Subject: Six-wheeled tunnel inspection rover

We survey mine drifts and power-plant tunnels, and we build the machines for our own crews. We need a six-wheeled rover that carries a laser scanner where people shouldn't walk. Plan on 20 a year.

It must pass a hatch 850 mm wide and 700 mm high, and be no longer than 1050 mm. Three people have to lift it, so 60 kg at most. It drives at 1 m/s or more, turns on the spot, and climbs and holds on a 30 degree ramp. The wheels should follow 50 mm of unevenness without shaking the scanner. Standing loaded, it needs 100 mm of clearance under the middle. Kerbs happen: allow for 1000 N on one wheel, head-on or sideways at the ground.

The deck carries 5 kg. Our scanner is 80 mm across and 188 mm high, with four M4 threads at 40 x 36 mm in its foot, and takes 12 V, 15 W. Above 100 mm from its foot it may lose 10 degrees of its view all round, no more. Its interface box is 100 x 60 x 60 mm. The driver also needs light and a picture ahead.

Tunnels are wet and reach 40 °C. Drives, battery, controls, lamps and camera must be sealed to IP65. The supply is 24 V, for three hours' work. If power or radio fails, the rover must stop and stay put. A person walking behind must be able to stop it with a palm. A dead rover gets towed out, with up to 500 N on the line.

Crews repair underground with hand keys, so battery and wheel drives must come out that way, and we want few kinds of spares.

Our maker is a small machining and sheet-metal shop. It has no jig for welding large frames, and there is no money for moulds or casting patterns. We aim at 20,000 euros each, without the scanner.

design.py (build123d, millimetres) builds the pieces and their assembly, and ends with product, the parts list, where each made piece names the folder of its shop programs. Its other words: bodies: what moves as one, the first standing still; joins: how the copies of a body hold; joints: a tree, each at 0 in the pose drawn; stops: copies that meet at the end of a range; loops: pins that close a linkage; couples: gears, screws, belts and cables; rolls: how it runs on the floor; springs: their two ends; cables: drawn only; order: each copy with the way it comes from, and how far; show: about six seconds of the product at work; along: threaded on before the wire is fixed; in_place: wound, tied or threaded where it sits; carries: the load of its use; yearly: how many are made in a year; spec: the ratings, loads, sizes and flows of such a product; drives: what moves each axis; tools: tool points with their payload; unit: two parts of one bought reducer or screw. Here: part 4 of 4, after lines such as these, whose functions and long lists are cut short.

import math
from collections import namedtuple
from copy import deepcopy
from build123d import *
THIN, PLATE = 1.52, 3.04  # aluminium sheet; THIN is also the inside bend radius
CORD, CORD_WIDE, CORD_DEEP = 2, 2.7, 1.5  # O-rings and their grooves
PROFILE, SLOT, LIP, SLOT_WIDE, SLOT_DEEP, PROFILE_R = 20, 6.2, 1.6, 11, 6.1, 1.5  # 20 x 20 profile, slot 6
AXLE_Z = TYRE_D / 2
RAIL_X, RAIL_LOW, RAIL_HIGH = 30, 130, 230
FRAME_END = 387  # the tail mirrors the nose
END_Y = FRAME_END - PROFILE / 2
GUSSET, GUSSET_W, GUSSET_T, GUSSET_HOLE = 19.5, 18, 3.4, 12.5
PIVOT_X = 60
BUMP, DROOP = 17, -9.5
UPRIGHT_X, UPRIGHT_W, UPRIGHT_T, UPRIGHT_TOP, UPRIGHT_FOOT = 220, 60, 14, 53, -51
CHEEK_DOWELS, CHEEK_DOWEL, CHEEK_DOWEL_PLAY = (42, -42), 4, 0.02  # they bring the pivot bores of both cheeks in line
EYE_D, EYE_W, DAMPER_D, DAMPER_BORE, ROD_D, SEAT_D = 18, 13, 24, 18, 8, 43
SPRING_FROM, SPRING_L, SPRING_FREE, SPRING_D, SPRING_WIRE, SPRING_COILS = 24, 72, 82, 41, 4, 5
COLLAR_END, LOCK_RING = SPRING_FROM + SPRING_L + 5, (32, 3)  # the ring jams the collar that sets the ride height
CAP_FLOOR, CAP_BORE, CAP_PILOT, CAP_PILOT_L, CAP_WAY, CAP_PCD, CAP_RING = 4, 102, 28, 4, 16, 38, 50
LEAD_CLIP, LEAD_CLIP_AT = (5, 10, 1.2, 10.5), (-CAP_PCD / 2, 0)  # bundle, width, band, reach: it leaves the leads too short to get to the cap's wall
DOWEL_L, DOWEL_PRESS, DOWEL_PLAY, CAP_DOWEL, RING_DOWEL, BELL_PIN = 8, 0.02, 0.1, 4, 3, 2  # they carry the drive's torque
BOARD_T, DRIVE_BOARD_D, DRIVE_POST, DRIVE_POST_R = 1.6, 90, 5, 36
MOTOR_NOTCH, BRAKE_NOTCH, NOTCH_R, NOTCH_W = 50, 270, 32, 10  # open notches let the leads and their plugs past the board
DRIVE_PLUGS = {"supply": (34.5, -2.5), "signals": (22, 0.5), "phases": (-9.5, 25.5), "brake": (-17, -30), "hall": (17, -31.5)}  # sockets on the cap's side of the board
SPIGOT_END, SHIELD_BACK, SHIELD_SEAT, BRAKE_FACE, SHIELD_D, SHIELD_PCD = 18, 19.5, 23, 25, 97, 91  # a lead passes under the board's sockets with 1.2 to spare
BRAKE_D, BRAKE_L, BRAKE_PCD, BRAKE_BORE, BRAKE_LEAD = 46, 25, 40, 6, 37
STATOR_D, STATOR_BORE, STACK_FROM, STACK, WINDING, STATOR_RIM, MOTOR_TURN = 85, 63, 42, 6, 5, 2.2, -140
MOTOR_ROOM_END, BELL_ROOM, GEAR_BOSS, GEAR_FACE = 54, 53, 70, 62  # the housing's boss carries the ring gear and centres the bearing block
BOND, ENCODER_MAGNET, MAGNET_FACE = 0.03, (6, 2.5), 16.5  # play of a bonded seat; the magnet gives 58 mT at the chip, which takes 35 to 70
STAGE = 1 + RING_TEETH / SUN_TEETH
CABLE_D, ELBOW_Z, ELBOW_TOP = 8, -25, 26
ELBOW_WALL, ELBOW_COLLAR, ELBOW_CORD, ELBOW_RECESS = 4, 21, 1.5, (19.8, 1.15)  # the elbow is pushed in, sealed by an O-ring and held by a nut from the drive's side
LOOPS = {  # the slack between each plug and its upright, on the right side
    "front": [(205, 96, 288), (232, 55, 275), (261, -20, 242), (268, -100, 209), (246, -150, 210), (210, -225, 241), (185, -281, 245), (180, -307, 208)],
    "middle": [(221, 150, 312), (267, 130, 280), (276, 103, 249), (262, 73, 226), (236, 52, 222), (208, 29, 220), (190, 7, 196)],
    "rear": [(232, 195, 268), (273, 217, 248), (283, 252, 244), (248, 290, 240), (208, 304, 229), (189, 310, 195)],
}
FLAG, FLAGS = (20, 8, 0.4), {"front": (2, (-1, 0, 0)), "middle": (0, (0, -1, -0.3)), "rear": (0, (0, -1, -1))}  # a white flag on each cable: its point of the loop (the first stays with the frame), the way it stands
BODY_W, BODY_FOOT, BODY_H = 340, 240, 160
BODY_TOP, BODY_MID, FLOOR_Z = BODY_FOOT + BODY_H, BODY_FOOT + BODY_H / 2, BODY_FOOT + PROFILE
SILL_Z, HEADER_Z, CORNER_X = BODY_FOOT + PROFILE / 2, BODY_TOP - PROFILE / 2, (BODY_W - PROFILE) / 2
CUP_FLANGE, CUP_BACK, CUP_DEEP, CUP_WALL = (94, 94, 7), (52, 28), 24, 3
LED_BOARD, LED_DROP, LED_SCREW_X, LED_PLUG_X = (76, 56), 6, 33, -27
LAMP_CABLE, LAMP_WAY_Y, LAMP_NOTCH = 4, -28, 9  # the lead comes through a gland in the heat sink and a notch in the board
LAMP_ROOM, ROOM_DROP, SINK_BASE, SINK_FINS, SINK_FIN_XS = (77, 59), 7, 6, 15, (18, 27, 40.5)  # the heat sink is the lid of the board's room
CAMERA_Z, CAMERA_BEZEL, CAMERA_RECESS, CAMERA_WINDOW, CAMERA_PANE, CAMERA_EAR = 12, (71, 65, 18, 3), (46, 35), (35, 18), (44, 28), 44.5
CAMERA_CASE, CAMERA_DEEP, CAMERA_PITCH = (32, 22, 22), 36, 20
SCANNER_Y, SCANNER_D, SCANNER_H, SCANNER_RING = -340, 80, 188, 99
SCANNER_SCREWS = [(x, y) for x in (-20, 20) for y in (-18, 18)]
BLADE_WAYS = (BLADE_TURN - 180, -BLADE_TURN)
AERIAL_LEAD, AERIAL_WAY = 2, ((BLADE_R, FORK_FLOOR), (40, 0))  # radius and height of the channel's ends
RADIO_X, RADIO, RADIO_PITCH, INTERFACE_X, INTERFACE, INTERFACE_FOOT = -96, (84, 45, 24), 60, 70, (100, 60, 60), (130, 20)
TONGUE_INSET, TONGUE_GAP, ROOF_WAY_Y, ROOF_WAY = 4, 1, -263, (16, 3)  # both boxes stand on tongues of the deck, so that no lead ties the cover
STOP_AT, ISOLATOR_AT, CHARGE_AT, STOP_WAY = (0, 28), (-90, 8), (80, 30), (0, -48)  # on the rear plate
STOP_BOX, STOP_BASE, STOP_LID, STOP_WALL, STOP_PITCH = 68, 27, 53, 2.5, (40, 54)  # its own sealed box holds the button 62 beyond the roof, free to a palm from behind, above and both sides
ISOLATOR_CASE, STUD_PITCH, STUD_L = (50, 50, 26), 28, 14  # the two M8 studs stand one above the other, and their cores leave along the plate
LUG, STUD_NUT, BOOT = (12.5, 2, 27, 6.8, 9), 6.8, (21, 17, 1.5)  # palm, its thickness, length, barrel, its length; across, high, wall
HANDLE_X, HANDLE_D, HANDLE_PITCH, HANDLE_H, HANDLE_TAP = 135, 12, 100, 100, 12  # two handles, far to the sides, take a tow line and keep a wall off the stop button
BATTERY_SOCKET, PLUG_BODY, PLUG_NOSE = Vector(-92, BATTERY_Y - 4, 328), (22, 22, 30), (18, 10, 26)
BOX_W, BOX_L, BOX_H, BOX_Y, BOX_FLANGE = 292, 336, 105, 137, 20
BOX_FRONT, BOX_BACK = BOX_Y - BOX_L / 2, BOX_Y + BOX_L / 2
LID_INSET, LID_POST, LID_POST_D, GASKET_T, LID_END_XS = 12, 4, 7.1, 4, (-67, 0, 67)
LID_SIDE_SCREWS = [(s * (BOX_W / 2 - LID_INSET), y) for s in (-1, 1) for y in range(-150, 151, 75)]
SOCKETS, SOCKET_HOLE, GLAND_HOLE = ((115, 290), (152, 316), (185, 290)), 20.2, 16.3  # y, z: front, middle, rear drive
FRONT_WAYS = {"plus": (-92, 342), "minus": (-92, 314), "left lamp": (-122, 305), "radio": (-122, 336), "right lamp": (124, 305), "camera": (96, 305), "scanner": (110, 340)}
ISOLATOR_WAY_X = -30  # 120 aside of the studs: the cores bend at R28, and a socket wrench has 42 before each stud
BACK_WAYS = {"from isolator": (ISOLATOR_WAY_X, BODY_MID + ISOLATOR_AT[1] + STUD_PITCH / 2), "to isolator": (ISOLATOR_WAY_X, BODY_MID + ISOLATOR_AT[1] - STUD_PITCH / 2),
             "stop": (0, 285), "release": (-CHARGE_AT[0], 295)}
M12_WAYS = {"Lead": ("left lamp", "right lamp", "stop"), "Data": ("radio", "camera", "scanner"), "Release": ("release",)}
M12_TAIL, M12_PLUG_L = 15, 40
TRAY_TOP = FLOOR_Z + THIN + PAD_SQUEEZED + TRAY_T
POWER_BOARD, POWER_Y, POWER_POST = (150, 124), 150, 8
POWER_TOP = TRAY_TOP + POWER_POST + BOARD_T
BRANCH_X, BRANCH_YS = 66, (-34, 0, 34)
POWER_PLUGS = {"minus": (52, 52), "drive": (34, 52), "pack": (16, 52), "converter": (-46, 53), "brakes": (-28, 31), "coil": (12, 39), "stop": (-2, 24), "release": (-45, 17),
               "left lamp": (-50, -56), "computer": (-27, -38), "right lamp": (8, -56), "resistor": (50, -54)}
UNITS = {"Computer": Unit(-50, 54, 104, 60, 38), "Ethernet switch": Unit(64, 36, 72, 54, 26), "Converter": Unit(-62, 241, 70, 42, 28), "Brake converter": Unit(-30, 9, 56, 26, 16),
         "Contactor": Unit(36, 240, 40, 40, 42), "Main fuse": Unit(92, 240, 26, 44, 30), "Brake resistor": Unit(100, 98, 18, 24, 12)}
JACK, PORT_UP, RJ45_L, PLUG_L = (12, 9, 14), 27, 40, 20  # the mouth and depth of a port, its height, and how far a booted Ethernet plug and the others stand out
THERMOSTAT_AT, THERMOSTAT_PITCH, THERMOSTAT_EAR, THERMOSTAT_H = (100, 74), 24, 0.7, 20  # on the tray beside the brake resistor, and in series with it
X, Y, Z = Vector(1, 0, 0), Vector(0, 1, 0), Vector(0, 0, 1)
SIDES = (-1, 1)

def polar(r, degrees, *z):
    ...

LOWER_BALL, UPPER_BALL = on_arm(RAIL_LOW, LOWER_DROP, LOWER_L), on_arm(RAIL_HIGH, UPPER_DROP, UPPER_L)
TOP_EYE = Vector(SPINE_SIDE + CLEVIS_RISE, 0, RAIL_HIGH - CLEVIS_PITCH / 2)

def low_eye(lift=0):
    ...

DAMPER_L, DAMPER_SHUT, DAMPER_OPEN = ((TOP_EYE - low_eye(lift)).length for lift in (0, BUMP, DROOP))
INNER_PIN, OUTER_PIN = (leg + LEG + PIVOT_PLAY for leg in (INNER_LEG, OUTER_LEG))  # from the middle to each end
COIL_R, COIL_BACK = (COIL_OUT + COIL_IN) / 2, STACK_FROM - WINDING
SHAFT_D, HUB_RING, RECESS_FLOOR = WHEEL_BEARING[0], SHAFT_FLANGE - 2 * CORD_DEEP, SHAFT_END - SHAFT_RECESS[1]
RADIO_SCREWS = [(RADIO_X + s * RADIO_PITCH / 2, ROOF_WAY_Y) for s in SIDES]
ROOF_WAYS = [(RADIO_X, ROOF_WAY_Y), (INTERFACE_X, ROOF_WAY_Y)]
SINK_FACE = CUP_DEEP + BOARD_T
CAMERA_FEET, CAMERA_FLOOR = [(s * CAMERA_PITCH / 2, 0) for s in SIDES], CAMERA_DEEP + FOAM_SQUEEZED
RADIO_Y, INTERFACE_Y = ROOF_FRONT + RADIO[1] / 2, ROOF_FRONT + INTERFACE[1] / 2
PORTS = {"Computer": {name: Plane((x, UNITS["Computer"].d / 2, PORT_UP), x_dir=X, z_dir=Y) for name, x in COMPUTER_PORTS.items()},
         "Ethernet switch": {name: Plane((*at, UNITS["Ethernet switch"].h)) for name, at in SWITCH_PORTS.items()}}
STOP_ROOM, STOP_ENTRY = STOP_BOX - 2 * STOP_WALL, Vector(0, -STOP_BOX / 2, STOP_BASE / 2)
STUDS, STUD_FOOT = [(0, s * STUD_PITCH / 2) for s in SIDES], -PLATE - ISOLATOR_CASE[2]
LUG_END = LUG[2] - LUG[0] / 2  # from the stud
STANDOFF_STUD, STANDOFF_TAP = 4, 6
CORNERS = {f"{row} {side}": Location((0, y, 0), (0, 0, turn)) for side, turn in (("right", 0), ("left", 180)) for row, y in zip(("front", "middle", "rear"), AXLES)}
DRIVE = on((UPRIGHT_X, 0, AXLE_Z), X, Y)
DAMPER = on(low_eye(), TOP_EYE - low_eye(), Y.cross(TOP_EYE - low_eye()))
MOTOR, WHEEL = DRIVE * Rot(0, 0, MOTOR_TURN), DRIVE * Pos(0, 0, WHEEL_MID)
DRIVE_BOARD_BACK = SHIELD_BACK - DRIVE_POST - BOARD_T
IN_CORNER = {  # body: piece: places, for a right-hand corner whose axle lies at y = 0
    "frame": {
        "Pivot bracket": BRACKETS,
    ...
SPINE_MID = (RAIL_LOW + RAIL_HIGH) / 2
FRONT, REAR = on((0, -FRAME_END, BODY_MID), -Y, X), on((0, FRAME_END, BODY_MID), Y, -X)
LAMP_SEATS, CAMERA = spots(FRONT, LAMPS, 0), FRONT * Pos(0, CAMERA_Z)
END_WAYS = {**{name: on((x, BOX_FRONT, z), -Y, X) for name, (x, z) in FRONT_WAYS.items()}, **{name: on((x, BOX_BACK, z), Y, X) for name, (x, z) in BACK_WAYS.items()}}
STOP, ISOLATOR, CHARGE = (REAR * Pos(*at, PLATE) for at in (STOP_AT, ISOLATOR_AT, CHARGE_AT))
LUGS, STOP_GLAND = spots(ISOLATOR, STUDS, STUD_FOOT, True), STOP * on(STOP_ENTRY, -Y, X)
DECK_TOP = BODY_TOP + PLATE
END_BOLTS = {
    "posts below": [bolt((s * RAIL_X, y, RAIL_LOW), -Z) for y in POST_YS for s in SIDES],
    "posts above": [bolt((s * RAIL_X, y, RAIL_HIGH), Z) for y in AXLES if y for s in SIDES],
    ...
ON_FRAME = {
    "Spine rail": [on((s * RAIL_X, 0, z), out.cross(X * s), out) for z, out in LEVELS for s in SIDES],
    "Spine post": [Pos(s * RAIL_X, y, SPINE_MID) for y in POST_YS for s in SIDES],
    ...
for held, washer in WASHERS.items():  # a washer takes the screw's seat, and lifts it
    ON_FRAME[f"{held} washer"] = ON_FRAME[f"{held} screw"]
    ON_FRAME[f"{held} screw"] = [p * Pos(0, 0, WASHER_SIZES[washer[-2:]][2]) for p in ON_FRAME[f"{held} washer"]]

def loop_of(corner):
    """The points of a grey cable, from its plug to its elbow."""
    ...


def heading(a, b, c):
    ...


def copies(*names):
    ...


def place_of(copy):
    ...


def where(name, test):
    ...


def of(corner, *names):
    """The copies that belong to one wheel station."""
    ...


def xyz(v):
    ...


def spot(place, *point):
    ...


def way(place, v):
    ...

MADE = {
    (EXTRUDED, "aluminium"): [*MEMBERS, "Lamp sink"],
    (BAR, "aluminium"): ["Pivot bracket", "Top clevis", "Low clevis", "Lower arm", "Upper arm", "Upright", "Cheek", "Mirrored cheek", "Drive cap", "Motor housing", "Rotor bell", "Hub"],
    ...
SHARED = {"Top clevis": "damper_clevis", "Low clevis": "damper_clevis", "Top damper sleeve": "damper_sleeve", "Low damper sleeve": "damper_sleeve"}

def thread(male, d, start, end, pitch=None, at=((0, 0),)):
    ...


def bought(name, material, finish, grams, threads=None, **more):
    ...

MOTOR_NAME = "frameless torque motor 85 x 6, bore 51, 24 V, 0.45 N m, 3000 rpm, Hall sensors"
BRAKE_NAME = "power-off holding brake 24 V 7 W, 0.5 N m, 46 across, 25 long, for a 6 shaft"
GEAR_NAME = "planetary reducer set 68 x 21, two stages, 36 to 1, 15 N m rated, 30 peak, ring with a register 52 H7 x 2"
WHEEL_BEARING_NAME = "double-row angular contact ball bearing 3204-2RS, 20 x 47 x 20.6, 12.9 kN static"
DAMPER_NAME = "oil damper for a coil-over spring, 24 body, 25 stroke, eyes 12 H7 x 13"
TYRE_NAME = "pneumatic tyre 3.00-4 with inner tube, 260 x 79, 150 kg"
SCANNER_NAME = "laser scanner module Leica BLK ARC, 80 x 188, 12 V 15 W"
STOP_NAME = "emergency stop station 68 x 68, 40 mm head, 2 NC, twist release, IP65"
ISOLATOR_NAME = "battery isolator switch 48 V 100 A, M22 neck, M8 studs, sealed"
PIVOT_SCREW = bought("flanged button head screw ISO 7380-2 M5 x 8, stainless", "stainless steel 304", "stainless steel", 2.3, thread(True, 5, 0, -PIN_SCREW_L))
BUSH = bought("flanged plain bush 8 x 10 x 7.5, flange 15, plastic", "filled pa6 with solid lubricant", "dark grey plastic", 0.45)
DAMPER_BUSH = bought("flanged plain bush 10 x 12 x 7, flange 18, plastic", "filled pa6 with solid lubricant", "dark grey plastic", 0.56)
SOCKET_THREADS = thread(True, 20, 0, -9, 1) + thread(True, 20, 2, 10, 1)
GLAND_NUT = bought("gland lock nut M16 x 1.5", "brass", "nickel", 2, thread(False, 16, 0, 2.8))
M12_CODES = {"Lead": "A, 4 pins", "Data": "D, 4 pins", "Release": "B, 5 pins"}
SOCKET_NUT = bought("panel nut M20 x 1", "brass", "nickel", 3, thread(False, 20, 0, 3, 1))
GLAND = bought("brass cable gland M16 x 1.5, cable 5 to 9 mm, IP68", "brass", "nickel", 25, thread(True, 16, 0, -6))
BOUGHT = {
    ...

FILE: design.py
    "Cheek dowel": {"bought": f"ISO2338 {CHEEK_DOWEL}x{DOWEL_L}"}, "Hub dowel": {"bought": f"ISO2338 {CAP_DOWEL}x{DOWEL_L}"}, "Elbow O-ring": {"bought": f"ORING 16x{ELBOW_CORD}"}, "Elbow nut": GLAND_NUT,
    "Cable flag": bought("wrap-around marker flag for an 8 mm cable, 20 x 8, nylon", "PA6", "white plastic", 0.25, flexible=True),
    "Cup insert": {"bought": "INSERT M3x5"}, "Camera insert": {"bought": "INSERT M5x8"},
    "Inner pivot screw": PIVOT_SCREW, "Outer pivot screw": PIVOT_SCREW, "Lower bush": BUSH, "Upper bush": BUSH, "Top damper bush": DAMPER_BUSH, "Low damper bush": DAMPER_BUSH,
    "Damper body": bought(DAMPER_NAME, "aluminium", "aluminium", 70, thread(True, DAMPER_D, SPRING_FROM + SPRING_L - 10, DAMPER_L - 17, 1.5)),
    "Damper rod": bought(DAMPER_NAME, "steel", "chrome", 75), "Damper buffer": bought(DAMPER_NAME, "rubber", "black rubber", 2),
    "Damper collar": bought("spring collar M24 x 1.5 for a coil-over damper", "aluminium", "aluminium", 15, thread(False, DAMPER_D, SPRING_FROM + SPRING_L - 2, COLLAR_END, 1.5)),
    "Damper lock ring": bought("lock ring M24 x 1.5 for a coil-over damper", "aluminium", "aluminium", 3, thread(False, DAMPER_D, COLLAR_END, COLLAR_END + LOCK_RING[1], 1.5)),
    "Elbow gland": bought("brass elbow cable gland M16 x 1.5, cable 5 to 9 mm, IP68", "brass", "nickel", 45, thread(True, 16, -UPRIGHT_T, 8 - UPRIGHT_T)),
    **{f"{name} O-ring": {"bought": f"ORING {bore:g}x{CORD}"} for name, bore in (("Cap", CAP_RING), ("Flange", CAP_BORE), ("Block", GEAR_BOSS), ("Hub", HUB_RING))},
    **{f"{name} bearing {race}": {"bought": f"BEARING {size}"} for name, size in (("Front", 688), ("Rear", 695)) for race in ("inner", "outer")},
    "Wheel bearing inner": bought(WHEEL_BEARING_NAME, "bearing steel", "steel", 48), "Wheel bearing outer": bought(WHEEL_BEARING_NAME, "bearing steel", "steel", 112),
    "Stator stack": bought(MOTOR_NAME, "steel", "steel", 76), "Stator windings": bought(MOTOR_NAME, "copper", "copper", 110),
    "Hall board": bought(MOTOR_NAME, "FR4", "green plastic", 3), "Magnet rotor": bought(MOTOR_NAME, "steel", "nickel", 70),
    "Brake body": bought(BRAKE_NAME, "steel", "blackened steel", 177), "Brake disc": bought(BRAKE_NAME, "steel", "steel", 13),
    "Ring gear": bought(GEAR_NAME, "steel", "blackened steel", 280), "Sun gear": bought(GEAR_NAME, "steel", "steel", 3),
    "First carrier": bought(GEAR_NAME, "steel", "steel", 64), "Second carrier": bought(GEAR_NAME, "steel", "steel", 103),
    "Encoder magnet": {"bought": "MAGNET {}x{}".format(*ENCODER_MAGNET)},  # magnetised across its diameter
    "Circlip": bought("bore circlip DIN 472 47 x 1.75, groove 49.5 x 1.85", "spring steel", "blackened steel", 6.5, flexible=True),
    "Shaft circlip": bought("shaft circlip DIN 471 20 x 1.2, groove 19 x 1.3", "spring steel", "blackened steel", 1.3, flexible=True),
    "Brake key": bought("parallel key DIN6885 A 2 x 2 x 8, steel C45", "steel", "steel", 0.24),
    "Lead clip": bought("nylon P-clip 5 mm, 10 wide, M4, black", "PA6", "black plastic", 0.6, flexible=True),
    "Hub seal": bought("rotary shaft seal 80 x 100 x 10, type AS with dust lip, nbr", "rubber NBR", "black rubber", 62),
    "Wear sleeve": bought("shaft wear sleeve for 80 mm, 11 wide, wall 0.28, stainless, lead-free finish", "stainless steel 304", "stainless steel", 6),
    "Tyre": bought(TYRE_NAME, "rubber", "#2b2b2d rubber", 900), "Inner tube": bought(TYRE_NAME, "rubber", "black rubber", 180, flexible=True),
    "Drive board post": bought(f"aluminium round spacer M3 x {DRIVE_POST}, plain, outside 6", "aluminium", "aluminium", 0.16),
    "Power board post": bought(f"male-female hexagon standoff M3 x {POWER_POST} + {STANDOFF_STUD}, 5.5 across flats, brass", "brass", "brass", 1.7,
                               thread(True, 3, 0, -STANDOFF_STUD) + thread(False, 3, POWER_POST, POWER_POST - STANDOFF_TAP)),
    "Scanner body": bought(SCANNER_NAME, "aluminium", "#1b1b1d plastic", 480, thread(False, 4, 0, 8, at=SCANNER_SCREWS)),
    "Scanner ring": bought(SCANNER_NAME, "PC", "light grey plastic", 10), "Scanner dome": bought(SCANNER_NAME, "PC", "gloss black plastic", 200),
    "Antenna": bought("blade antenna 2.4 and 5 GHz, 171 x 20", "ABS", "black plastic", 20),
    "Radio": bought("wireless Ethernet radio, PoE 6 W, 84 x 45 x 24", "aluminium", "#3a3f47 paint", 130, thread(False, 4, 0, 8, at=[(x - RADIO_X, y - RADIO_Y) for x, y in RADIO_SCREWS])),
    "Interface box": bought("scanner interface box, Ethernet to USB-C, PoE 25 W", "ABS", "black plastic", 260),
    "Camera": bought("Ethernet camera module 1080p, PoE 3 W, IP67, 32 x 22", "aluminium", "black plastic", 45, thread(False, 3, 0, 7, at=CAMERA_FEET)),
    "Stop box": bought(STOP_NAME, "ABS", "grey plastic", 45), "Stop lid": bought(STOP_NAME, "ABS", "yellow plastic", 40), "Stop button": bought(STOP_NAME, "PA6", "black plastic", 14),
    "Stop head": bought(STOP_NAME, "PA6", "red plastic", 16), "Stop contacts": bought(STOP_NAME, "PA6", "black plastic", 26), "Stop gland": GLAND, "Stop gland nut": GLAND_NUT,
    "Stop grommet": bought("open rubber grommet, bore 5.5, groove 10 x 3", "rubber", "black rubber", 1, flexible=True),
    "Isolator": bought(ISOLATOR_NAME, "PA6", "black plastic", 110, thread(True, 22, -PLATE, 10, 1.5) + thread(True, 8, STUD_FOOT, STUD_FOOT - STUD_L, at=STUDS)),
    "Isolator knob": bought(ISOLATOR_NAME, "PA6", "red plastic", 8), "Isolator nut": bought("panel nut M22 x 1.5", "PA6", "black plastic", 2, thread(False, 22, 0, 6, 1.5)),
    "Cable lug": bought("bare ring terminal 10 mm2, M8", "copper", "tin", 3.4), "Stud boot": bought("push-on insulating cap for an M8 stud and its lug, rubber", "rubber", "red plastic", 3),
    "Handle": bought("bow handle, 12 round, 100 centres, 100 high, M6, aluminium, 1000 N", "aluminium", "aluminium", 82, thread(False, 6, 0, HANDLE_TAP, at=[(0, s * HANDLE_PITCH / 2) for s in SIDES])),
    "Charge socket": bought("circular panel socket M20, 4 poles, keyed, 20 A, IP67", "PA6", "black plastic", 14, SOCKET_THREADS), "Charge socket nut": SOCKET_NUT,
    "Charge cap": bought("sealing cap for a circular panel socket M20, IP67", "PA6", "black plastic", 3, thread(False, 20, 3, 10, 1)),
    "Drive socket": bought("circular panel socket M20, 5 poles, keyed, 15 A, IP67", "PA6", "black plastic", 14, SOCKET_THREADS), "Drive socket nut": SOCKET_NUT,
    "Drive plug": bought("circular cable plug M20, 5 poles, keyed, 15 A, IP67", "PA6", "black plastic", 16, thread(False, 20, 3, 10, 1)),
    **{f"{kind} socket": bought(f"sealed panel socket M12 {code}, 4 A, front mount M16 x 1.5, IP67", "brass", "nickel", 19, thread(True, 16, 0, -M12_TAIL) + thread(False, 12, 4, -5, 1))
       for kind, code in M12_CODES.items()},
    **{f"{kind} plug": bought(f"moulded cable plug M12 {code}, 4 A, straight, IP67", "PA6", "black plastic", 12, thread(True, 12, 4, -4.5, 1)) for kind, code in M12_CODES.items()},
    "Gland": GLAND, "Gland nut": GLAND_NUT, "Lamp gland": bought("brass cable gland M12 x 1.5, thread 5 long, cable 3 to 6.5 mm, IP68", "brass", "nickel", 15, thread(True, 12, 0, 1 - SINK_BASE)),
    "Thermostat": bought("snap-disc thermostat with a fixed bracket, opens at 80 C, 10 A", "phenolic", "black plastic", 6),
    "Brake resistor": bought("thick-film power resistor 4.7 ohm 200 W, SOT-227, insulated base", "PA6", "black plastic", 28),
    "Battery": bought("lithium battery pack 7S 25.2 V 28 Ah, 80 A, IP65, with protection board, 80 A fuse, thermistor and a fused charge input behind a blocking diode", "ABS", "dark grey plastic", 4400),
    "Battery plug": bought("sealed battery plug, two poles of 90 A and two for charging, keyed, latching, IP67", "PA6", "black plastic", 25),
    "Computer": bought("fanless embedded computer 12 V 25 W, Ethernet and CAN", "aluminium", "dark grey paint", 420),
    "Ethernet switch": bought("PoE Ethernet switch, 5 ports, 12 V in, 40 W", "steel", "dark grey paint", 160),
    "Converter": bought("DC-DC converter 24 V to 12 V, 10 A, potted", "aluminium", "aluminium", 150),
    "Brake converter": bought("DC-DC converter 18 to 36 V in, 24 V 2.5 A regulated, potted", "aluminium", "aluminium", 45),
    "Contactor": bought("sealed DC contactor 100 A, coil 24 V 3 W", "PA6", "black plastic", 190), "Main fuse": bought("bolt-down fuse 60 A 32 V in its holder", "PA6", "black plastic", 55),
}


# ---------------------------------------------------------------- cables
def cable(d, finish, points, start, end, body, tail):
    """It leaves the frame along start and arrives along end; its last points ride on the body."""
    ways = [Vector(start), *map(heading, points, points[1:], points[2:]), Vector(end)]
    return {"d": d, "finish": finish, "through": [[body if n >= len(points) - tail else "frame", xyz(p), xyz(w.normalized())] for n, (p, w) in enumerate(zip(points, ways))]}


def run(d, finish, *stops, body="frame"):
    """Through points, each with the way that it runs there."""
    return {"d": d, "finish": finish, "through": [[body, xyz(p), xyz(Vector(w).normalized())] for p, w in stops]}


GREY, BLACK, RED, BLUE = "#d8d8d2 plastic", "black rubber", "red plastic", "blue plastic"


def drive_cables(corner):
    row, side = corner.split()
    s, k, body = (1 if side == "right" else -1), list(LOOPS).index(row), f"{corner} upright"
    y, z = SOCKETS[k]
    drive = CORNERS[corner] * DRIVE
    low = (CAP_FLOOR + DRIVE_BOARD_BACK) / 2  # halfway between the cap's floor and the board
    plug = {name: Vector(*at, low) for name, at in DRIVE_PLUGS.items()}
    clip_x, clip_z = LEAD_CLIP_AT[0] - LEAD_CLIP[3], CAP_FLOOR + LEAD_CLIP[0] / 2 + LEAD_CLIP[2]

    def inside(d, finish, *stops):
        return run(d, finish, *[(spot(drive, *p), way(drive, w)) for p, w in stops], body=body)

    def clipped(off):
        """From the elbow between the cap's screws to the clip. What is left beyond it lets the drive stand 45 off the cap while it is plugged, and reaches neither wall nor spigot."""
        return [((off, 0, 8 - UPRIGHT_T), Z), ((off, 0, 0), Z), ((off, -9, clip_z), -Y), ((-12, -21 + off, clip_z), -X),
                *[((clip_x + off, y, clip_z), Y) for y in (-LEAD_CLIP[1] / 2, LEAD_CLIP[1] / 2)], ((-19, 15 - off, low), X)]

    return [  # inside the drive the cores of each lead lie side by side in a flat sleeve: d is their thickness
        run(4, BLACK, ((s * (POWER_BOARD[0] / 2 + 1), POWER_Y + BRANCH_YS[k], POWER_TOP + 5), X * s), ((s * (BOX_W / 2 - 14), y, z), X * s)),
        cable(CABLE_D, GREY, loop_of(corner), X * s, -Z, body, len(LOOPS[row])),
        inside(2.5, BLACK, *clipped(-1), ((4, 16, low), X), ((25, 22, low), X), (plug["supply"] + Y * 15, -Y), (plug["supply"], -Y)),
        inside(1.6, BLUE, *clipped(1.2), ((2, 13, low), X), ((15, 17, low), X), (plug["signals"] + Y * 9, -Y), (plug["signals"], -Y)),
        inside(2, BLUE, (polar(COIL_R, 190 + MOTOR_TURN, COIL_BACK - 4), -Z), (polar(NOTCH_R + 3, MOTOR_NOTCH, SHIELD_BACK), -Z), (plug["phases"] + X * 23, -X), (plug["phases"], -X)),
        inside(1.6, BLACK, (polar(COIL_R - 2, MOTOR_TURN + 25, COIL_BACK - 1.2), -Z), ((-2, -34, SHIELD_BACK), (0.3, 0, -1)), (plug["hall"] - X * 11, X), (plug["hall"], X)),
        inside(1.6, RED, ((0, -BRAKE_D / 2 - 2, BRAKE_LEAD), -Y), ((1, -32, BRAKE_FACE + 4), -Z), ((1, -32, SHIELD_BACK), -Z), (plug["brake"] + X * 11, -X), (plug["brake"], -X)),
    ]


def on_power(name):
    x, y = POWER_PLUGS[name]
    return Vector(x, POWER_Y + y, POWER_TOP + 8)


def on_unit(name, dx, dy, up):
    u = UNITS[name]
    return Vector(u.x + dx, u.y + dy, TRAY_TOP + up)


def through_front(name):
    x, z = FRONT_WAYS[name]
    return [((x, BOX_FRONT - 24, z), Y), ((x, BOX_FRONT + 8, z), Y)]


def from_lug(name, lug):
    """A core of the isolator: along the rear plate, round one wide bend and through its gland."""
    (x, z), end = BACK_WAYS[name], Vector(spot(lug, LUG_END, 0, LUG[3] / 2))
    bend = end.Y - BOX_BACK - 24
    return [(end, -X), ((x + bend, end.Y, z), -X), ((x, end.Y - bend, z), -Y), ((x, BOX_BACK - 8, z), -Y)]


def from_port(unit, name, long=RJ45_L):
    """Straight through its plug."""
    mouth = place_of(f"{unit}-1") * PORTS[unit][name].location
    return [(spot(mouth, 0, 0, z), way(mouth, Z)) for z in (-JACK[2], long)]


def to_switch(name, long=RJ45_L):
    return [(p, -w) for p, w in reversed(from_port("Ethernet switch", name, long))]


def to_plug(name):
    """A lead outside the enclosure arrives at its plug."""
    return spot(END_WAYS[name], 0, 0, M12_PLUG_L), way(END_WAYS[name], -Z)


def from_socket(name):
    return spot(END_WAYS[name], 0, 0, -M12_TAIL), way(END_WAYS[name], -Z)


PLUG_BACK, THERMOSTAT_TABS = BATTERY_SOCKET + Y * PLUG_BODY[1], [Vector(*THERMOSTAT_AT, TRAY_TOP + THERMOSTAT_H) + Y * s * 6 for s in SIDES]
WELL_Z, CHARGE_TAIL = DECK_TOP + ROOF_WAY[1], Vector(spot(CHARGE, 0, 0, -14))
STUD_UP = {name: UNITS[name].h + 5 for name in ("Contactor", "Main fuse")}


def lamp_cables(name, seat, s):
    """Its two cores, from the LED board's socket to the gland; there the jacket begins."""
    mouth, socket = (Vector(spot(seat, x, LAMP_WAY_Y, z)) for x, z in ((0, -SINK_FACE), (LED_PLUG_X + 4, 3 - CUP_DEEP)))
    return [run(1.4, RED, (socket, X), (socket + X * 18, X), (mouth, Y)), run(LAMP_CABLE, BLACK, (mouth, Y), (mouth + Y * 35, Y), ((s * 122, -270, 295), Y), to_plug(name))]


def aerial_lead(s, turn):
    """Down inside the cradle's arm, and under the deck to the radio."""
    top, foot = (Vector(0, SCANNER_Y, DECK_TOP) + polar(r, turn, z) for r, z in AERIAL_WAY)
    x, y = ROOF_WAYS[0][0] + 1.2 * s, ROOF_WAYS[0][1] - 3.5
    return run(AERIAL_LEAD, BLACK, (top, foot - top), (foot, foot - top), ((s * 16, -344, 376), Y), ((-45, -314 + 4 * s, 375), (-1, 0.6, 0)), ((x, y - 12, 375), Y), ((x, y, 387), Z), ((x, y, WELL_Z), Z))


# Rails. Pack: 25.2 V (21 to 29.4), 60 A, from the battery through the main fuse and the isolator to the contactor, and to three 85 A screw terminals on the power board.
#   Drive rail: the contactor's output, 48 A at most, in six branches fused at 10 A, each by one plug and one grey cable (24 V, ground, CAN, release) to a drive board.
#   A chopper that needs no program puts the brake resistor (200 W) on this rail above 30.9 V, when the pack is cut off or full. A 7.5 A fuse and a thermostat
#   on the tray lie in series with it, and the supervisor opens the contactor if it stays on.
#   Taken before the contactor, each by its own fuse: converter 7.5 A; brake converter 3 A; lamps' regulator 2 A; stop loop 1 A (the contactor's coil, and the precharge
#   by a diode and 9.4 ohms); the power board's own 12 V for its logic, 1 A.
#   12 V, 10 A: from the converter, for computer and Ethernet switch. 24 V regulated, 2.5 A: from the brake converter, for the release core.
#   3.3 V: on each board. CAN, 500 kbit/s: a star from the power board, ended there by 60 ohms.
# Each motor (0.065 N m an ampere: 7 A rated, 12 A for two seconds) hangs on the three half bridges of its drive board, which draws 8 A at most;
#   the Hall sensors have their own plug there, and the encoder chip lies under the shaft's magnet.
# Each brake (0.3 A, closed without power) hangs on the release core alone, which no motor can feed: 23 V pull it in, and 60% of that holds it.
#   Its drive board reads the coil's current, and turns the motor only once the brake is off.
# One contact of the stop button is in series with the contactor's coil, the other with the release core. So is a switch of the supervisor in each,
#   open in reset and when the link is lost: either cuts the drive rail and closes all six brakes.
# A dead rover is freed for towing by 24 V on two poles of the charge socket, through a 3 A fuse straight to the release core; pulling that plug closes the brakes.
#   The other two poles charge the pack through its blocking diode, so no pole is live.
# Lamps: 12 V, 0.4 A each, from their own regulator on the power board, each lead behind its own fuse.
# Camera, radio and scanner interface: data and power by Ethernet from the switch.
# Each antenna has its coaxial lead to the radio. No fan.
CABLES = [
    *[c for corner in CORNERS for c in drive_cables(corner)],
    run(6, RED, (PLUG_BACK + Z * 7, Y), *through_front("plus"), ((-56, 70, 338), (0.6, 1, 0)), ((20, 150, 338), (1, 0.5, 0)), ((92, 192, 312), (0.1, 1, -0.4)),
        (on_unit("Main fuse", 0, -19, STUD_UP["Main fuse"]), Y)),
    run(6, BLACK, (PLUG_BACK - Z * 7, Y), *through_front("minus"), ((-92, 90, 320), Y), ((-30, 160, 322), (1, 0.25, 0)), (on_power("minus") + Vector(-20, -18, 34), (1, 0.8, 0)),
        (on_power("minus"), -Z)),
    run(6, RED, *from_lug("to isolator", LUGS[0]), ((ISOLATOR_WAY_X + 22, 275, 310), X), ((50, 275, 303), X), (on_unit("Main fuse", -4, 17, STUD_UP["Main fuse"]), (1, -0.8, 0))),
    run(6, RED, *from_lug("from isolator", LUGS[1]), ((ISOLATOR_WAY_X + 20, 264, 330), (1, -0.7, -0.5)), (on_unit("Contactor", -4, 11, STUD_UP["Contactor"]), (1, -0.2, 0))),
    run(6, RED, (on_unit("Contactor", 0, -14, STUD_UP["Contactor"]), -Y), (on_power("drive"), -Z)),
    run(6, RED, (on_unit("Contactor", -4, 10, STUD_UP["Contactor"]), -X), (on_unit("Contactor", -24, -10, STUD_UP["Contactor"]), -Y), (on_power("pack"), -Z)),
    run(2.5, BLUE, (on_unit("Contactor", -20, 0, 30), -X), (on_unit("Contactor", -30, -20, 36), -Y), (on_power("coil") + Vector(-4, 12, 20), -Y), (on_power("coil"), -Z)),
    run(5, BLACK, (spot(STOP, 0, -19, STOP_ENTRY.Z), -Z), (spot(STOP_GLAND, 0, 0, 24), -Z), (spot(REAR, *STOP_WAY, 0), -Y), to_plug("stop")),
    run(4, BLACK, from_socket("stop"), ((-4, 250, 296), (0, -1, 0.3)), (on_power("stop") + Vector(0, 26, 26), -Y), (on_power("stop"), -Z)),
    run(4, RED, (CHARGE_TAIL + (0, 2.5, -7.5), -Z), to_plug("release")),

    run(3, RED, from_socket("release"), ((-76, 258, 303), -Y), (on_power("release") + Vector(-12, 26, 26), -Y), (on_power("release"), -Z)),
    run(3, BLACK, (on_unit("Brake resistor", 0, 7, UNITS["Brake resistor"].h), Z), (on_power("resistor") + Vector(23, 5, 20), -X), (on_power("resistor") - X * 4, -Z)),
    run(3, RED, (on_unit("Brake resistor", 0, -3, UNITS["Brake resistor"].h), Z), (on_unit("Brake resistor", 0, -17, 36), -Y), (THERMOSTAT_TABS[0], -Z)),
    run(3, RED, (THERMOSTAT_TABS[1], (-1, 0, 0.6)), (on_power("resistor") + Vector(22, -9, 18), (-1, 0.4, 0)), (on_power("resistor") + X * 4, -Z)),
    run(4, BLACK, (on_unit("Converter", 16, -8, 28), Z), (on_unit("Converter", 16, -22, 43), -Y), (on_power("converter"), -Z)),
    run(3, RED, (on_unit("Brake converter", 22, 0, UNITS["Brake converter"].h), Z), ((12, 30, 303), Y), ((12, 125, 303), Y), (on_power("brakes") + Vector(6, -14, 19), (-0.5, 1, 0)), (on_power("brakes"), -Z)),
    run(4, RED, *from_port("Computer", "12 V", PLUG_L), ((-70, 140, 308), Y), (on_unit("Converter", -22, -21, 20), (0, 1, -0.4))),
    run(3, RED, (on_unit("Converter", -12, -21, 20), (0, -1, 0.4)), ((-30, 176, 312), (1, -0.6, 0)), ((40, 110, 318), (0.5, -1, 0)), ((64, 64, 328), -Y), *to_switch("12 V", PLUG_L)),
    run(2, BLUE, *from_port("Computer", "CAN", PLUG_L), (on_power("computer"), -Z)),
    run(5, BLUE, *from_port("Computer", "Ethernet"), ((10, 142, 303), (1, 0, 0.5)), ((30, 118, 322), (0.2, -1, 0.5)), ((42, 68, 352), -Y), *to_switch("computer")),
    *[c for name, seat, s in zip(("left lamp", "right lamp"), LAMP_SEATS, SIDES) for c in lamp_cables(name, seat, s)], *map(aerial_lead, SIDES, BLADE_WAYS),
    *[run(3, BLACK, from_socket(name), ((s * 122, 45, 314), Y), ((s * 85, on_power(name).Y - 4, 314), -X * s), (on_power(name), -Z)) for name, s in zip(("left lamp", "right lamp"), SIDES)],
    run(5, BLUE, ((0, CAMERA_DEEP - FRAME_END, BODY_MID + CAMERA_Z), Y), ((0, CAMERA_DEEP - FRAME_END + 8, BODY_MID + CAMERA_Z), Y), ((45, -312, 322), X), ((96, -270, 305), Y), to_plug("camera")),
    run(5, BLUE, from_socket("camera"), ((98, 2, 324), Z), ((82, 13, 352), (-1, 0.6, 0)), *to_switch("camera")),
    run(5, BLUE, ((*ROOF_WAYS[1], WELL_Z), -Z), ((*ROOF_WAYS[1], 378), -Z), ((91, -260, 350), (1, 0.3, -0.5)), ((110, -225, 340), Y), to_plug("scanner")),
    run(5, BLUE, from_socket("scanner"), ((94, 31, 352), (-0.6, 1, 0)), *to_switch("scanner")),
    run(5, BLUE, ((*ROOF_WAYS[0], WELL_Z), -Z), ((*ROOF_WAYS[0], 378), -Z), ((-122, -215, 336), Y), to_plug("radio")),
    run(5, BLUE, from_socket("radio"), ((-85, 24, 352), X), ((25, 24, 352), X), *to_switch("radio")),
    run(5, BLACK, ((INTERFACE_X - INTERFACE[0] / 2, -275, 430), -X), ((0, SCANNER_Y + SCANNER_D / 2, 430), -Y)),
    run(3, BLACK, ((RADIO_X - RADIO[0] / 2 + 7.5, RADIO_Y + RADIO[1] / 2 - 5, DECK_TOP + RADIO[2] + 11), X), ((-92, -253, 443), (1, 0, 0.25)), ((-43, -265, 462), (1, -0.4, 0.6)), ((-8, SCANNER_Y + SCANNER_D / 2 - 1, 484), -Y)),
    run(5, BLACK, (CHARGE_TAIL, -Y), ((-120, 335, 362), (-1, -0.6, 0)), ((-158, 280, 368), -Y), ((-158, -54, 368), -Y),
        ((-122, -116, 368), (1, -0.6, 0)), (BATTERY_SOCKET + (0, PLUG_BODY[1] / 2, PLUG_BODY[2] / 2), -Z)),
]


# ---------------------------------------------------------------- order of assembly
def put(names, toward, travel=60):
    return [{"put": names, "from": xyz(toward), "travel": travel}]


def axially(names, travel=30, sign=1):
    """Each comes in along its own axis."""
    ways = {}
    for c in names:
        ways.setdefault(tuple(xyz(way(place_of(c), Z) * sign)), []).append(c)
    return [step for toward, these in ways.items() for step in put(these, toward, travel)]


def with_washers(name, travel=30):
    return axially(copies(f"{name} washer"), travel) + axially(copies(f"{name} screw"), travel)


def through(names, *moves):
    return [{"put": names, "path": [xyz(move) for move in moves]}]


def first(*names):
    return [{"put": list(names)}]


def group(name, steps, toward, travel):
    return [{"group": name, "steps": steps}] + put([f"@{name}"], toward, travel)


def end_bolts(key, test=lambda p: True):
    return axially([c for c in where("End bolt", test) if any(place_of(c) is p for p in END_BOLTS[key])], 35)


def ladder(s):
    """One side of the spine. Slot nuts slide in from the open ends before any bolt crosses their slot."""
    def here(name, test=lambda p: True):
        return where(name, lambda p: p.X * s > 0 and test(p))

    def on_post(name):
        return here(name, lambda p: abs(abs(p.Z - SPINE_MID) - (RAIL_HIGH - RAIL_LOW - PROFILE) / 2 + GUSSET_HOLE) < 0.1)

    low, high = (lambda p: p.Z < SPINE_MID), (lambda p: p.Z > RAIL_HIGH - 1)
    return (first(*here("Spine rail", low)) + put(here("Bracket nut", low), Y, 2 * FRAME_END) + put(here("Spine post"), Z) + end_bolts("posts below", lambda p: p.X * s > 0)
            + put(on_post("Gusset nut") + here("Top clevis nut", lambda p: not high(p)), Z, 90) + put(here("Spine rail", high), Z)
            + put(here("Bracket nut", high) + here("Top clevis nut", high), Y, 2 * FRAME_END) + end_bolts("posts above", lambda p: p.X * s > 0)
            + put(here("Gusset"), -X * s) + axially(on_post("Gusset screw"), 12))


def on_ties(name):
    return where(name, lambda p: abs(p.X) < RAIL_X - PROFILE / 2 - GUSSET_HOLE + 0.1)


SPINE = (ladder(-1) + put(copies("Spine tie"), X) + end_bolts(("ties", -1)) + put(on_ties("Gusset nut"), X, 45) + group("right ladder", ladder(1), X, 60) + end_bolts(("ties", 1))
         + [step for c in on_ties("Gusset screw") for step in through([c], way(place_of(c), Z) * 24, Y * math.copysign(40, place_of(c).position.Y))]
         + axially(copies("Pivot bracket", "Top clevis")) + axially(copies("Bracket screw", "Top clevis screw")))


def floor_steps():
    steps = put(copies("Floor tie"), Z) + axially(where("Sill bolt", lambda p: abs(p.Y) < 1), 55)
    for s in SIDES:
        steps += put(where("Floor bearer", lambda p: p.X * s > 0), X * s) + end_bolts(("floor tie", s))
    steps += put(copies("Strap nut"), -Y, FRAME_END) + put(copies("Enclosure nut"), Y, FRAME_END + 20)
    for e in SIDES:
        steps += put(where("Sill", lambda p: p.Y * e > 0), Z) + put(where("Plate nut", lambda p: p.Y * e > 0 and p.Z < FLOOR_Z), X, BODY_W) + end_bolts(("bearers", e))
    return (steps + axially(where("Sill bolt", lambda p: abs(p.Y) > 1), 55) + put(copies("Corner post"), Z) + end_bolts("corner posts")
            + put(where("Plate nut", lambda p: FLOOR_Z < p.Z < HEADER_Z - 1) + copies("Cover nut"), Z, BODY_H))


def from_inside(*names, sign=1):
    """Down through the enclosure's mouth, over to the wall, and on."""
    return [step for c in copies(*names) for p in [place_of(c).position] for step in through([c], way(place_of(c), Z) * 20 * sign, (-0.3 * p.X, 0.3 * (BOX_Y - p.Y), 0), Z * BOX_H)]


ENCLOSURE = (first("Enclosure-1") + put(["Enclosure front-1"], -Y) + put(["Enclosure back-1"], Y) + from_inside("Lid post", sign=-1) + axially(copies("Gland", "Drive socket", *[f"{kind} socket" for kind in M12_WAYS]), 20)
             + from_inside("Gland nut", "Drive socket nut") + put(["Tray pad-1"], Z, BOX_H))
TRAY_STEPS = (first("Tray-1") + put(copies(*UNITS, "Power board post"), Z) + axially(copies("Unit screw"), 60) + put(["Thermostat-1"], Z) + axially(copies("Thermostat screw"))
              + put(["Power board-1"], Z) + axially(copies("Power board screw")))
INSIDE = (put(["Battery floor-1"], Z, BODY_H) + put(copies("Battery mat"), Z, BODY_H) + put(["Battery-1"], Z, BODY_H) + put(copies("Battery strap"), Z, BODY_H) + axially(copies("Strap screw"))
          + put(["Battery plug-1"], Y, 14) + group("enclosure", ENCLOSURE, Z, BODY_H) + group("tray", TRAY_STEPS, Z, BODY_H) + with_washers("Enclosure"))
LID = put(["Lid gasket-1"], Z) + put(["Lid-1"], Z) + with_washers("Lid")  # once the isolator's cores are through their glands and on their studs inside


def header(e):
    return group(f"header {e}", first(*where("Header", lambda p: p.Y * e > END_Y - 1)) + put(where("Plate nut", lambda p: p.Y * e > 0 and p.Z > HEADER_Z - 1), X, BODY_W), Y * e, 40)


TOP_FRAME = (put(copies("Side rail"), Z) + end_bolts(("side rails", -1)) + end_bolts(("side rails", 1))
             + group("middle header", first("Header-2") + put(copies("Interface nut"), X, BODY_W), Z, 40) + end_bolts(("header", -1)) + end_bolts(("header", 1))
             + put(copies("Deck bearer"), Z) + end_bolts(("deck", 1)) + put(copies("Deck nut"), -Y, 40) + header(-1) + end_bolts(("deck", -1)) + header(1))
CUP_INSERTS = {cup: where("Cup insert", lambda p: p.X * place_of(cup).position.X > 0) for cup in copies("Lamp cup")}
NOSE = (first("Front plate-1") + [step for cup, inserts in CUP_INSERTS.items() for step in group(cup.lower(), first(cup) + axially(inserts, 10), Y, 60)] + axially(copies("Lamp cup screw"))
        + put(copies("LED board"), Y) + put(copies("Sink gasket"), Y) + put(copies("Lamp sink"), Y) + with_washers("Sink") + axially(copies("Lamp gland"))
        + group("camera", first("Camera housing-1") + axially(copies("Camera insert"), 10) + put(["Camera pad-1"], -Y) + put(["Camera-1"], -Y) + axially(copies("Camera screw")), Y, 60) + axially(copies("Camera housing screw"))
        + put(copies("Lamp gasket", "Camera gasket"), -Y) + put(copies("Lamp pane", "Camera pane"), -Y) + put(copies("Lamp bezel", "Camera bezel"), -Y) + axially(copies("Lamp bezel screw", "Camera bezel screw")))
STOP_STEPS = first("Stop box-1") + axially(["Stop gland-1"]) + through(["Stop gland nut-1"], Z * 10, Y * STOP_BASE)
TAIL = (first("Rear plate-1") + put(["Stop grommet-1"], Y, 10) + group("stop box", STOP_STEPS, Y, 40) + with_washers("Stop") + put(copies("Stop lid", "Stop button", "Stop head", "Stop contacts"), Y)
        + put(["Isolator-1"], -Y) + put(["Isolator nut-1"], Y) + put(["Isolator knob-1"], Y) + axially(copies("Cable lug")) + axially(copies("Stud nut")) + axially(copies("Stud boot"))
        + put(["Charge socket-1"], Y) + put(["Charge socket nut-1"], -Y) + put(["Charge cap-1"], Y) + put(copies("Handle"), Y) + axially(copies("Handle screw")))
MAST = (first("Deck-1") + put(["Cradle-1"], Z) + put(copies("Scanner body", "Scanner ring", "Scanner dome"), Z) + axially(copies("Scanner screw")) + put(copies("Antenna"), Z)
        + axially(copies("Antenna screw"), 18) + axially(copies("Antenna nut"), 8) + put(["Radio-1"], Z) + axially(copies("Radio screw")))
BODY = (group("nose", NOSE, -Y, 80) + group("tail", TAIL, Y, 80) + axially(copies("Plate screw")) + LID + group("mast", MAST, Z, 40) + axially(copies("Deck screw"))
        + put(["Interface box-1"], Z) + axially(copies("Interface screw")) + axially(copies(*[f"{kind} plug" for kind in M12_WAYS]), 12)
        + through(["Cover-1"], Y * (INTERFACE[1] + 2), Z * 2 * BODY_H) + with_washers("Cover") + axially(copies("Drive plug"), 40))


def corner_steps(c):
    out, ahead, along = way(CORNERS[c], X), way(CORNERS[c], -Y), way(CORNERS[c] * DAMPER, Z)

    def lay(toward, *names, travel=60):
        return put(of(c, *names), toward, travel)

    def fix(*names, travel=25):
        return axially(of(c, *names), travel)

    def start(*names):
        return first(*of(c, *names))

    damper = start("Damper body", "Damper rod", "Damper buffer") + lay(along, "Spring", travel=130) + lay(along, "Damper collar") + lay(along, "Damper lock ring")
    damper += fix("Top damper bush", "Low damper bush", travel=10) + fix("Top damper sleeve", "Low damper sleeve", travel=20)
    lower = start("Lower arm") + fix("Lower bush", travel=10) + fix("Low clevis") + fix("Low clevis screw")
    upright = (start("Upright") + group(f"{c} elbow", start("Elbow gland") + lay(out, "Elbow O-ring", travel=12), -out, 60) + fix("Elbow nut") + fix("Cheek dowel", travel=10)
               + lay(ahead, "Cheek", travel=20) + lay(-ahead, "Mirrored cheek", travel=20)
               + fix("Cheek screw") + fix("Cap dowel", travel=10) + lay(out, "Cap O-ring") + lay(out, "Drive cap") + fix("Cap screw")
               + fix("Lead clip") + fix("Lead clip screw") + lay(out, "Flange O-ring"))
    rotor = start("Rotor shaft") + fix("Bell pin", travel=6) + lay(out, "Rotor bell") + lay(-out, "Magnet rotor") + fix("Brake key", travel=4)
    brake = start("Brake shield") + lay(out, "Rear bearing outer", "Rear bearing inner") + lay(out, "Brake body", "Brake disc") + fix("Brake screw", travel=35)
    magnet = start("Magnet holder") + lay(-out, "Encoder magnet", travel=10)
    shaft = start("Output shaft") + fix("Hub dowel", travel=10) + lay(out, "Hub O-ring", travel=15)
    block = (start("Bearing block") + lay(out, "Wear sleeve") + lay(-out, "Wheel bearing inner", "Wheel bearing outer", travel=80) + lay(-out, "Circlip")
             + group(f"{c} shaft", shaft, out, 60) + lay(-out, "Shaft circlip") + lay(-out, "Block O-ring"))  # the shaft is pressed in with the inner ring on a mandrel
    drive = (start("Motor housing") + fix("Ring dowel", travel=10) + lay(-out, "Front bearing outer", "Front bearing inner") + lay(-out, "Stator stack", "Stator windings", "Hall board") + group(f"{c} rotor", rotor, -out, 60)
             + group(f"{c} brake", brake, -out, 60) + fix("Shield screw") + group(f"{c} magnet", magnet, -out, 20)
             + fix("Drive board post") + lay(-out, "Drive board") + fix("Drive board screw")  # the motor's leads are plugged now, the supply as the drive meets the cap
             + lay(out, "Sun gear") + lay(out, "Ring gear") + fix("Ring screw") + lay(out, "First carrier") + lay(out, "Second carrier") + group(f"{c} block", block, out, 60) + fix("Block screw", travel=70))
    unit = upright + group(f"{c} drive", drive, out, 60) + fix("Flange screw", travel=90)
    rims = of(c, "Rim half")
    wheel = start("Tyre", "Inner tube") + put(rims[:1], -out) + put(rims[1:], out) + fix("Rim screw") + fix("Rim nut")
    return (group(f"{c} damper", damper, out, 60) + fix("Top damper bolt", travel=40) + fix("Top damper nut")
            + group(f"{c} lower arm", lower, -Z, 60) + fix("Low damper bolt", travel=40) + fix("Low damper nut")
            + group(f"{c} upper arm", start("Upper arm") + fix("Upper bush", travel=10), out, 150)
            + lay(ahead, "Inner pin", travel=2 * INNER_PIN + 5) + fix("Inner pivot screw", travel=15) + fix("Inner set screw", travel=10)
            + group(f"{c} upright", unit, out, 80) + lay(ahead, "Outer pin", travel=2 * OUTER_PIN + 5) + fix("Outer pivot screw", travel=15) + fix("Outer set screw", travel=10)
            + group(f"{c} hub", start("Hub") + lay(-out, "Hub seal"), out, 90) + fix("Hub screw")
            + group(f"{c} wheel", wheel, out, 90) + fix("Wheel screw"))


# ---------------------------------------------------------------- joints
def hinge(corner, name, on_body, moves, at, axis, **more):
    return {"name": f"{corner} {name}", "type": "hinge", "on": on_body if on_body == "frame" else f"{corner} {on_body}", "moves": f"{corner} {moves}",
            "at": spot(CORNERS[corner], *at), "axis": xyz(axis), **more}


def corner_joints(c):
    up, axle = way(CORNERS[c], -Y), (UPRIGHT_X, 0, AXLE_Z)
    return [hinge(c, "suspension", "frame", "lower arm", (PIVOT_X, 0, RAIL_LOW), up, range=[DROOP, BUMP], holds_by="load"),  # the spring balances the body's weight
            # the next three swing only as far as the loops let them
            hinge(c, "knuckle", "lower arm", "upright", LOWER_BALL, up), hinge(c, "upper pivot", "frame", "upper arm", (PIVOT_X, 0, RAIL_HIGH), up),
            hinge(c, "damper eye", "frame", "damper", TOP_EYE, up),
            {**hinge(c, "damper stroke", "damper", "damper rod", low_eye(), way(CORNERS[c] * DAMPER, Z)), "type": "slide", "range": [round(DAMPER_L - DAMPER_OPEN, 2), round(DAMPER_L - DAMPER_SHUT, 2)]},
            *[hinge(c, name, "upright", name, axle, X) for name in ("wheel", "carrier", "rotor")]]


def one(corner, *names):
    return [of(corner, name)[0] for name in names]


def corner_joins(c):
    pairs = {"press": [("Lower bush", "Lower arm"), ("Upper bush", "Upper arm"), ("Wheel bearing outer", "Bearing block"),
                       ("Front bearing inner", "Rotor shaft"), ("Rear bearing inner", "Rotor shaft"), ("Wheel bearing inner", "Output shaft"), ("Rotor bell", "Rotor shaft"), ("Hub seal", "Hub"),
                       ("Wear sleeve", "Bearing block"), ("Cheek dowel", "Upright"), ("Cap dowel", "Upright"), ("Ring dowel", "Motor housing"), ("Bell pin", "Rotor shaft"),
                       ("Hub dowel", "Output shaft"), ("Top damper bush", "Damper body"), ("Low damper bush", "Damper rod")],
             "glue": [("Front bearing outer", "Motor housing"), ("Rear bearing outer", "Brake shield"), ("Stator stack", "Motor housing"), ("Magnet rotor", "Rotor bell"), ("Sun gear", "Rotor shaft"),
                      ("Encoder magnet", "Magnet holder"), ("Magnet holder", "Rotor shaft")]}
    return [[copy, *of(c, seat), how] for how, these in pairs.items() for piece, seat in these for copy in of(c, piece)]


def lift(**rows):
    return {f"{row} {side} suspension": angle for row, angle in rows.items() for side in ("left", "right")}


product = {
    "name": "Six-wheeled tunnel inspection rover",
    "yearly": 20,
    "pieces": {**{name: {"folder": SHARED.get(name, name.lower().replace(" ", "_")), "material": material, "finish": finish} for (material, finish), names in MADE.items() for name in names}, **BOUGHT},
    "bodies": {"frame": copies(*ON_FRAME, *IN_CORNER["frame"]),
               **{f"{c} {body}": of(c, *pieces) + [flag] * (body == "upright" and FLAGS[c.split()[0]][0] > 0) for c, flag in zip(CORNERS, copies("Cable flag")) for body, pieces in IN_CORNER.items() if body != "frame"}},
    "joins": [*[j for c in CORNERS for j in corner_joins(c)], ["Enclosure front-1", "Enclosure-1", "weld"], ["Enclosure back-1", "Enclosure-1", "weld"],
              *[[mat, "Battery floor-1", "glue"] for mat in copies("Battery mat")],
              *[[boot, "Isolator-1", "press"] for boot in copies("Stud boot")],
              ["Battery plug-1", "Battery-1", "press"],  # it latches
              # the knurled inserts are melted in
              *[[insert, cup, "press"] for cup, inserts in CUP_INSERTS.items() for insert in inserts], *[[insert, "Camera housing-1", "press"] for insert in copies("Camera insert")],
              *[[post, wall, "press"] for post, wall in zip(copies("Lid post"), ["Enclosure-1"] * len(LID_SIDE_SCREWS) + [f"Enclosure {end}-1" for end in ("front", "back") for _ in LID_END_XS])]],
    "joints": [j for c in CORNERS for j in corner_joints(c)],
    "loops": [{"between": [f"{c} {a}", f"{c} {b}"], "at": spot(CORNERS[c], *at), "axis": [0, 1, 0]} for c in CORNERS for a, b, at in (("upper arm", "upright", UPPER_BALL), ("damper rod", "lower arm", low_eye()))],
    "stops": [{"joint": f"{c} suspension", "at": at, "between": one(c, piece, "Damper body")} for c in CORNERS for at, piece in ((DROOP, "Damper rod"), (BUMP, "Damper buffer"))],
    "couples": [{"follows": f"{c} {fast}", "drive": f"{c} {slow}", "ratio": STAGE, "between": one(c, *pair), "unit": True} for c in CORNERS
                for fast, slow, pair in (("carrier", "wheel", ("First carrier", "Second carrier")), ("rotor", "carrier", ("Sun gear", "First carrier")))],
    "springs": [{"copy": of(c, "Spring")[0], "from": [f"{c} damper rod", spot(CORNERS[c] * DAMPER, 0, 0, SPRING_FROM)], "to": [f"{c} damper", spot(CORNERS[c] * DAMPER, 0, 0, SPRING_FROM + SPRING_L)]} for c in CORNERS],
    "rolls": {"along": [0, -1, 0], "wheels": [[f"{c} wheel", *of(c, "Tyre")] for c in CORNERS]},
    "drives": [{"joint": f"{c} wheel", "by": one(c, "Stator stack", "Magnet rotor"), "rated": 13, "peak": 25, "speed": 500, "brake": True} for c in CORNERS],
    "tools": [{"on": "Deck-1", "at": [0, SCANNER_Y, DECK_TOP], "payload_kg": 5}],
    "cables": CABLES,
    "order": SPINE + [step for c in CORNERS for step in corner_steps(c)] + floor_steps() + INSIDE + TOP_FRAME + BODY + [{"put": copies("Cable flag"), "in_place": "wound"}],
    "show": [{"light": True, "seconds": 0.5}, {"move": {"roll": 300}, "seconds": 1}, {"move": {"roll": 600, **lift(front=BUMP - 1)}, "seconds": 1},
             {"move": {"roll": 900, **lift(front=0, middle=BUMP - 1)}, "seconds": 1}, {"move": {"roll": 1200, **lift(middle=0, rear=BUMP - 1)}, "seconds": 1}, {"move": {"roll": 1500, **lift(rear=0)}, "seconds": 1.5}],
    "carries": [{"on": ["Deck-1"], "newtons": 50}],
    "spec": {"grams": 52000,
             "ip": 65,  # of drives, enclosure, battery, stop button, lamps and camera; the cover is open below and only sheds drips
             "volts": 24, "loads": [{"on": "Upright-1", "newtons": 1000, "way": [0, 1, 0], "at": spot(CORNERS["front right"] * WHEEL, 0, 0, 0)},  # a wheel meets a kerb
                                    {"on": "Upright-1", "newtons": 1000, "way": [-1, 0, 0], "at": spot(CORNERS["front right"] * WHEEL, 0, -AXLE_Z, 0)},  # or slides into it
                                    {"on": "Hub-1", "newtons": 1000, "way": [-1, 0, 0], "at": spot(CORNERS["front right"] * WHEEL, 0, -AXLE_Z, 0)},  # the same, by hub, shaft and bearing
                                    {"on": "Handle-1", "newtons": 250, "way": [0, 1, 0], "at": spot(place_of("Handle-1"), 0, 0, HANDLE_H)}]},  # half of a tow line's pull
}
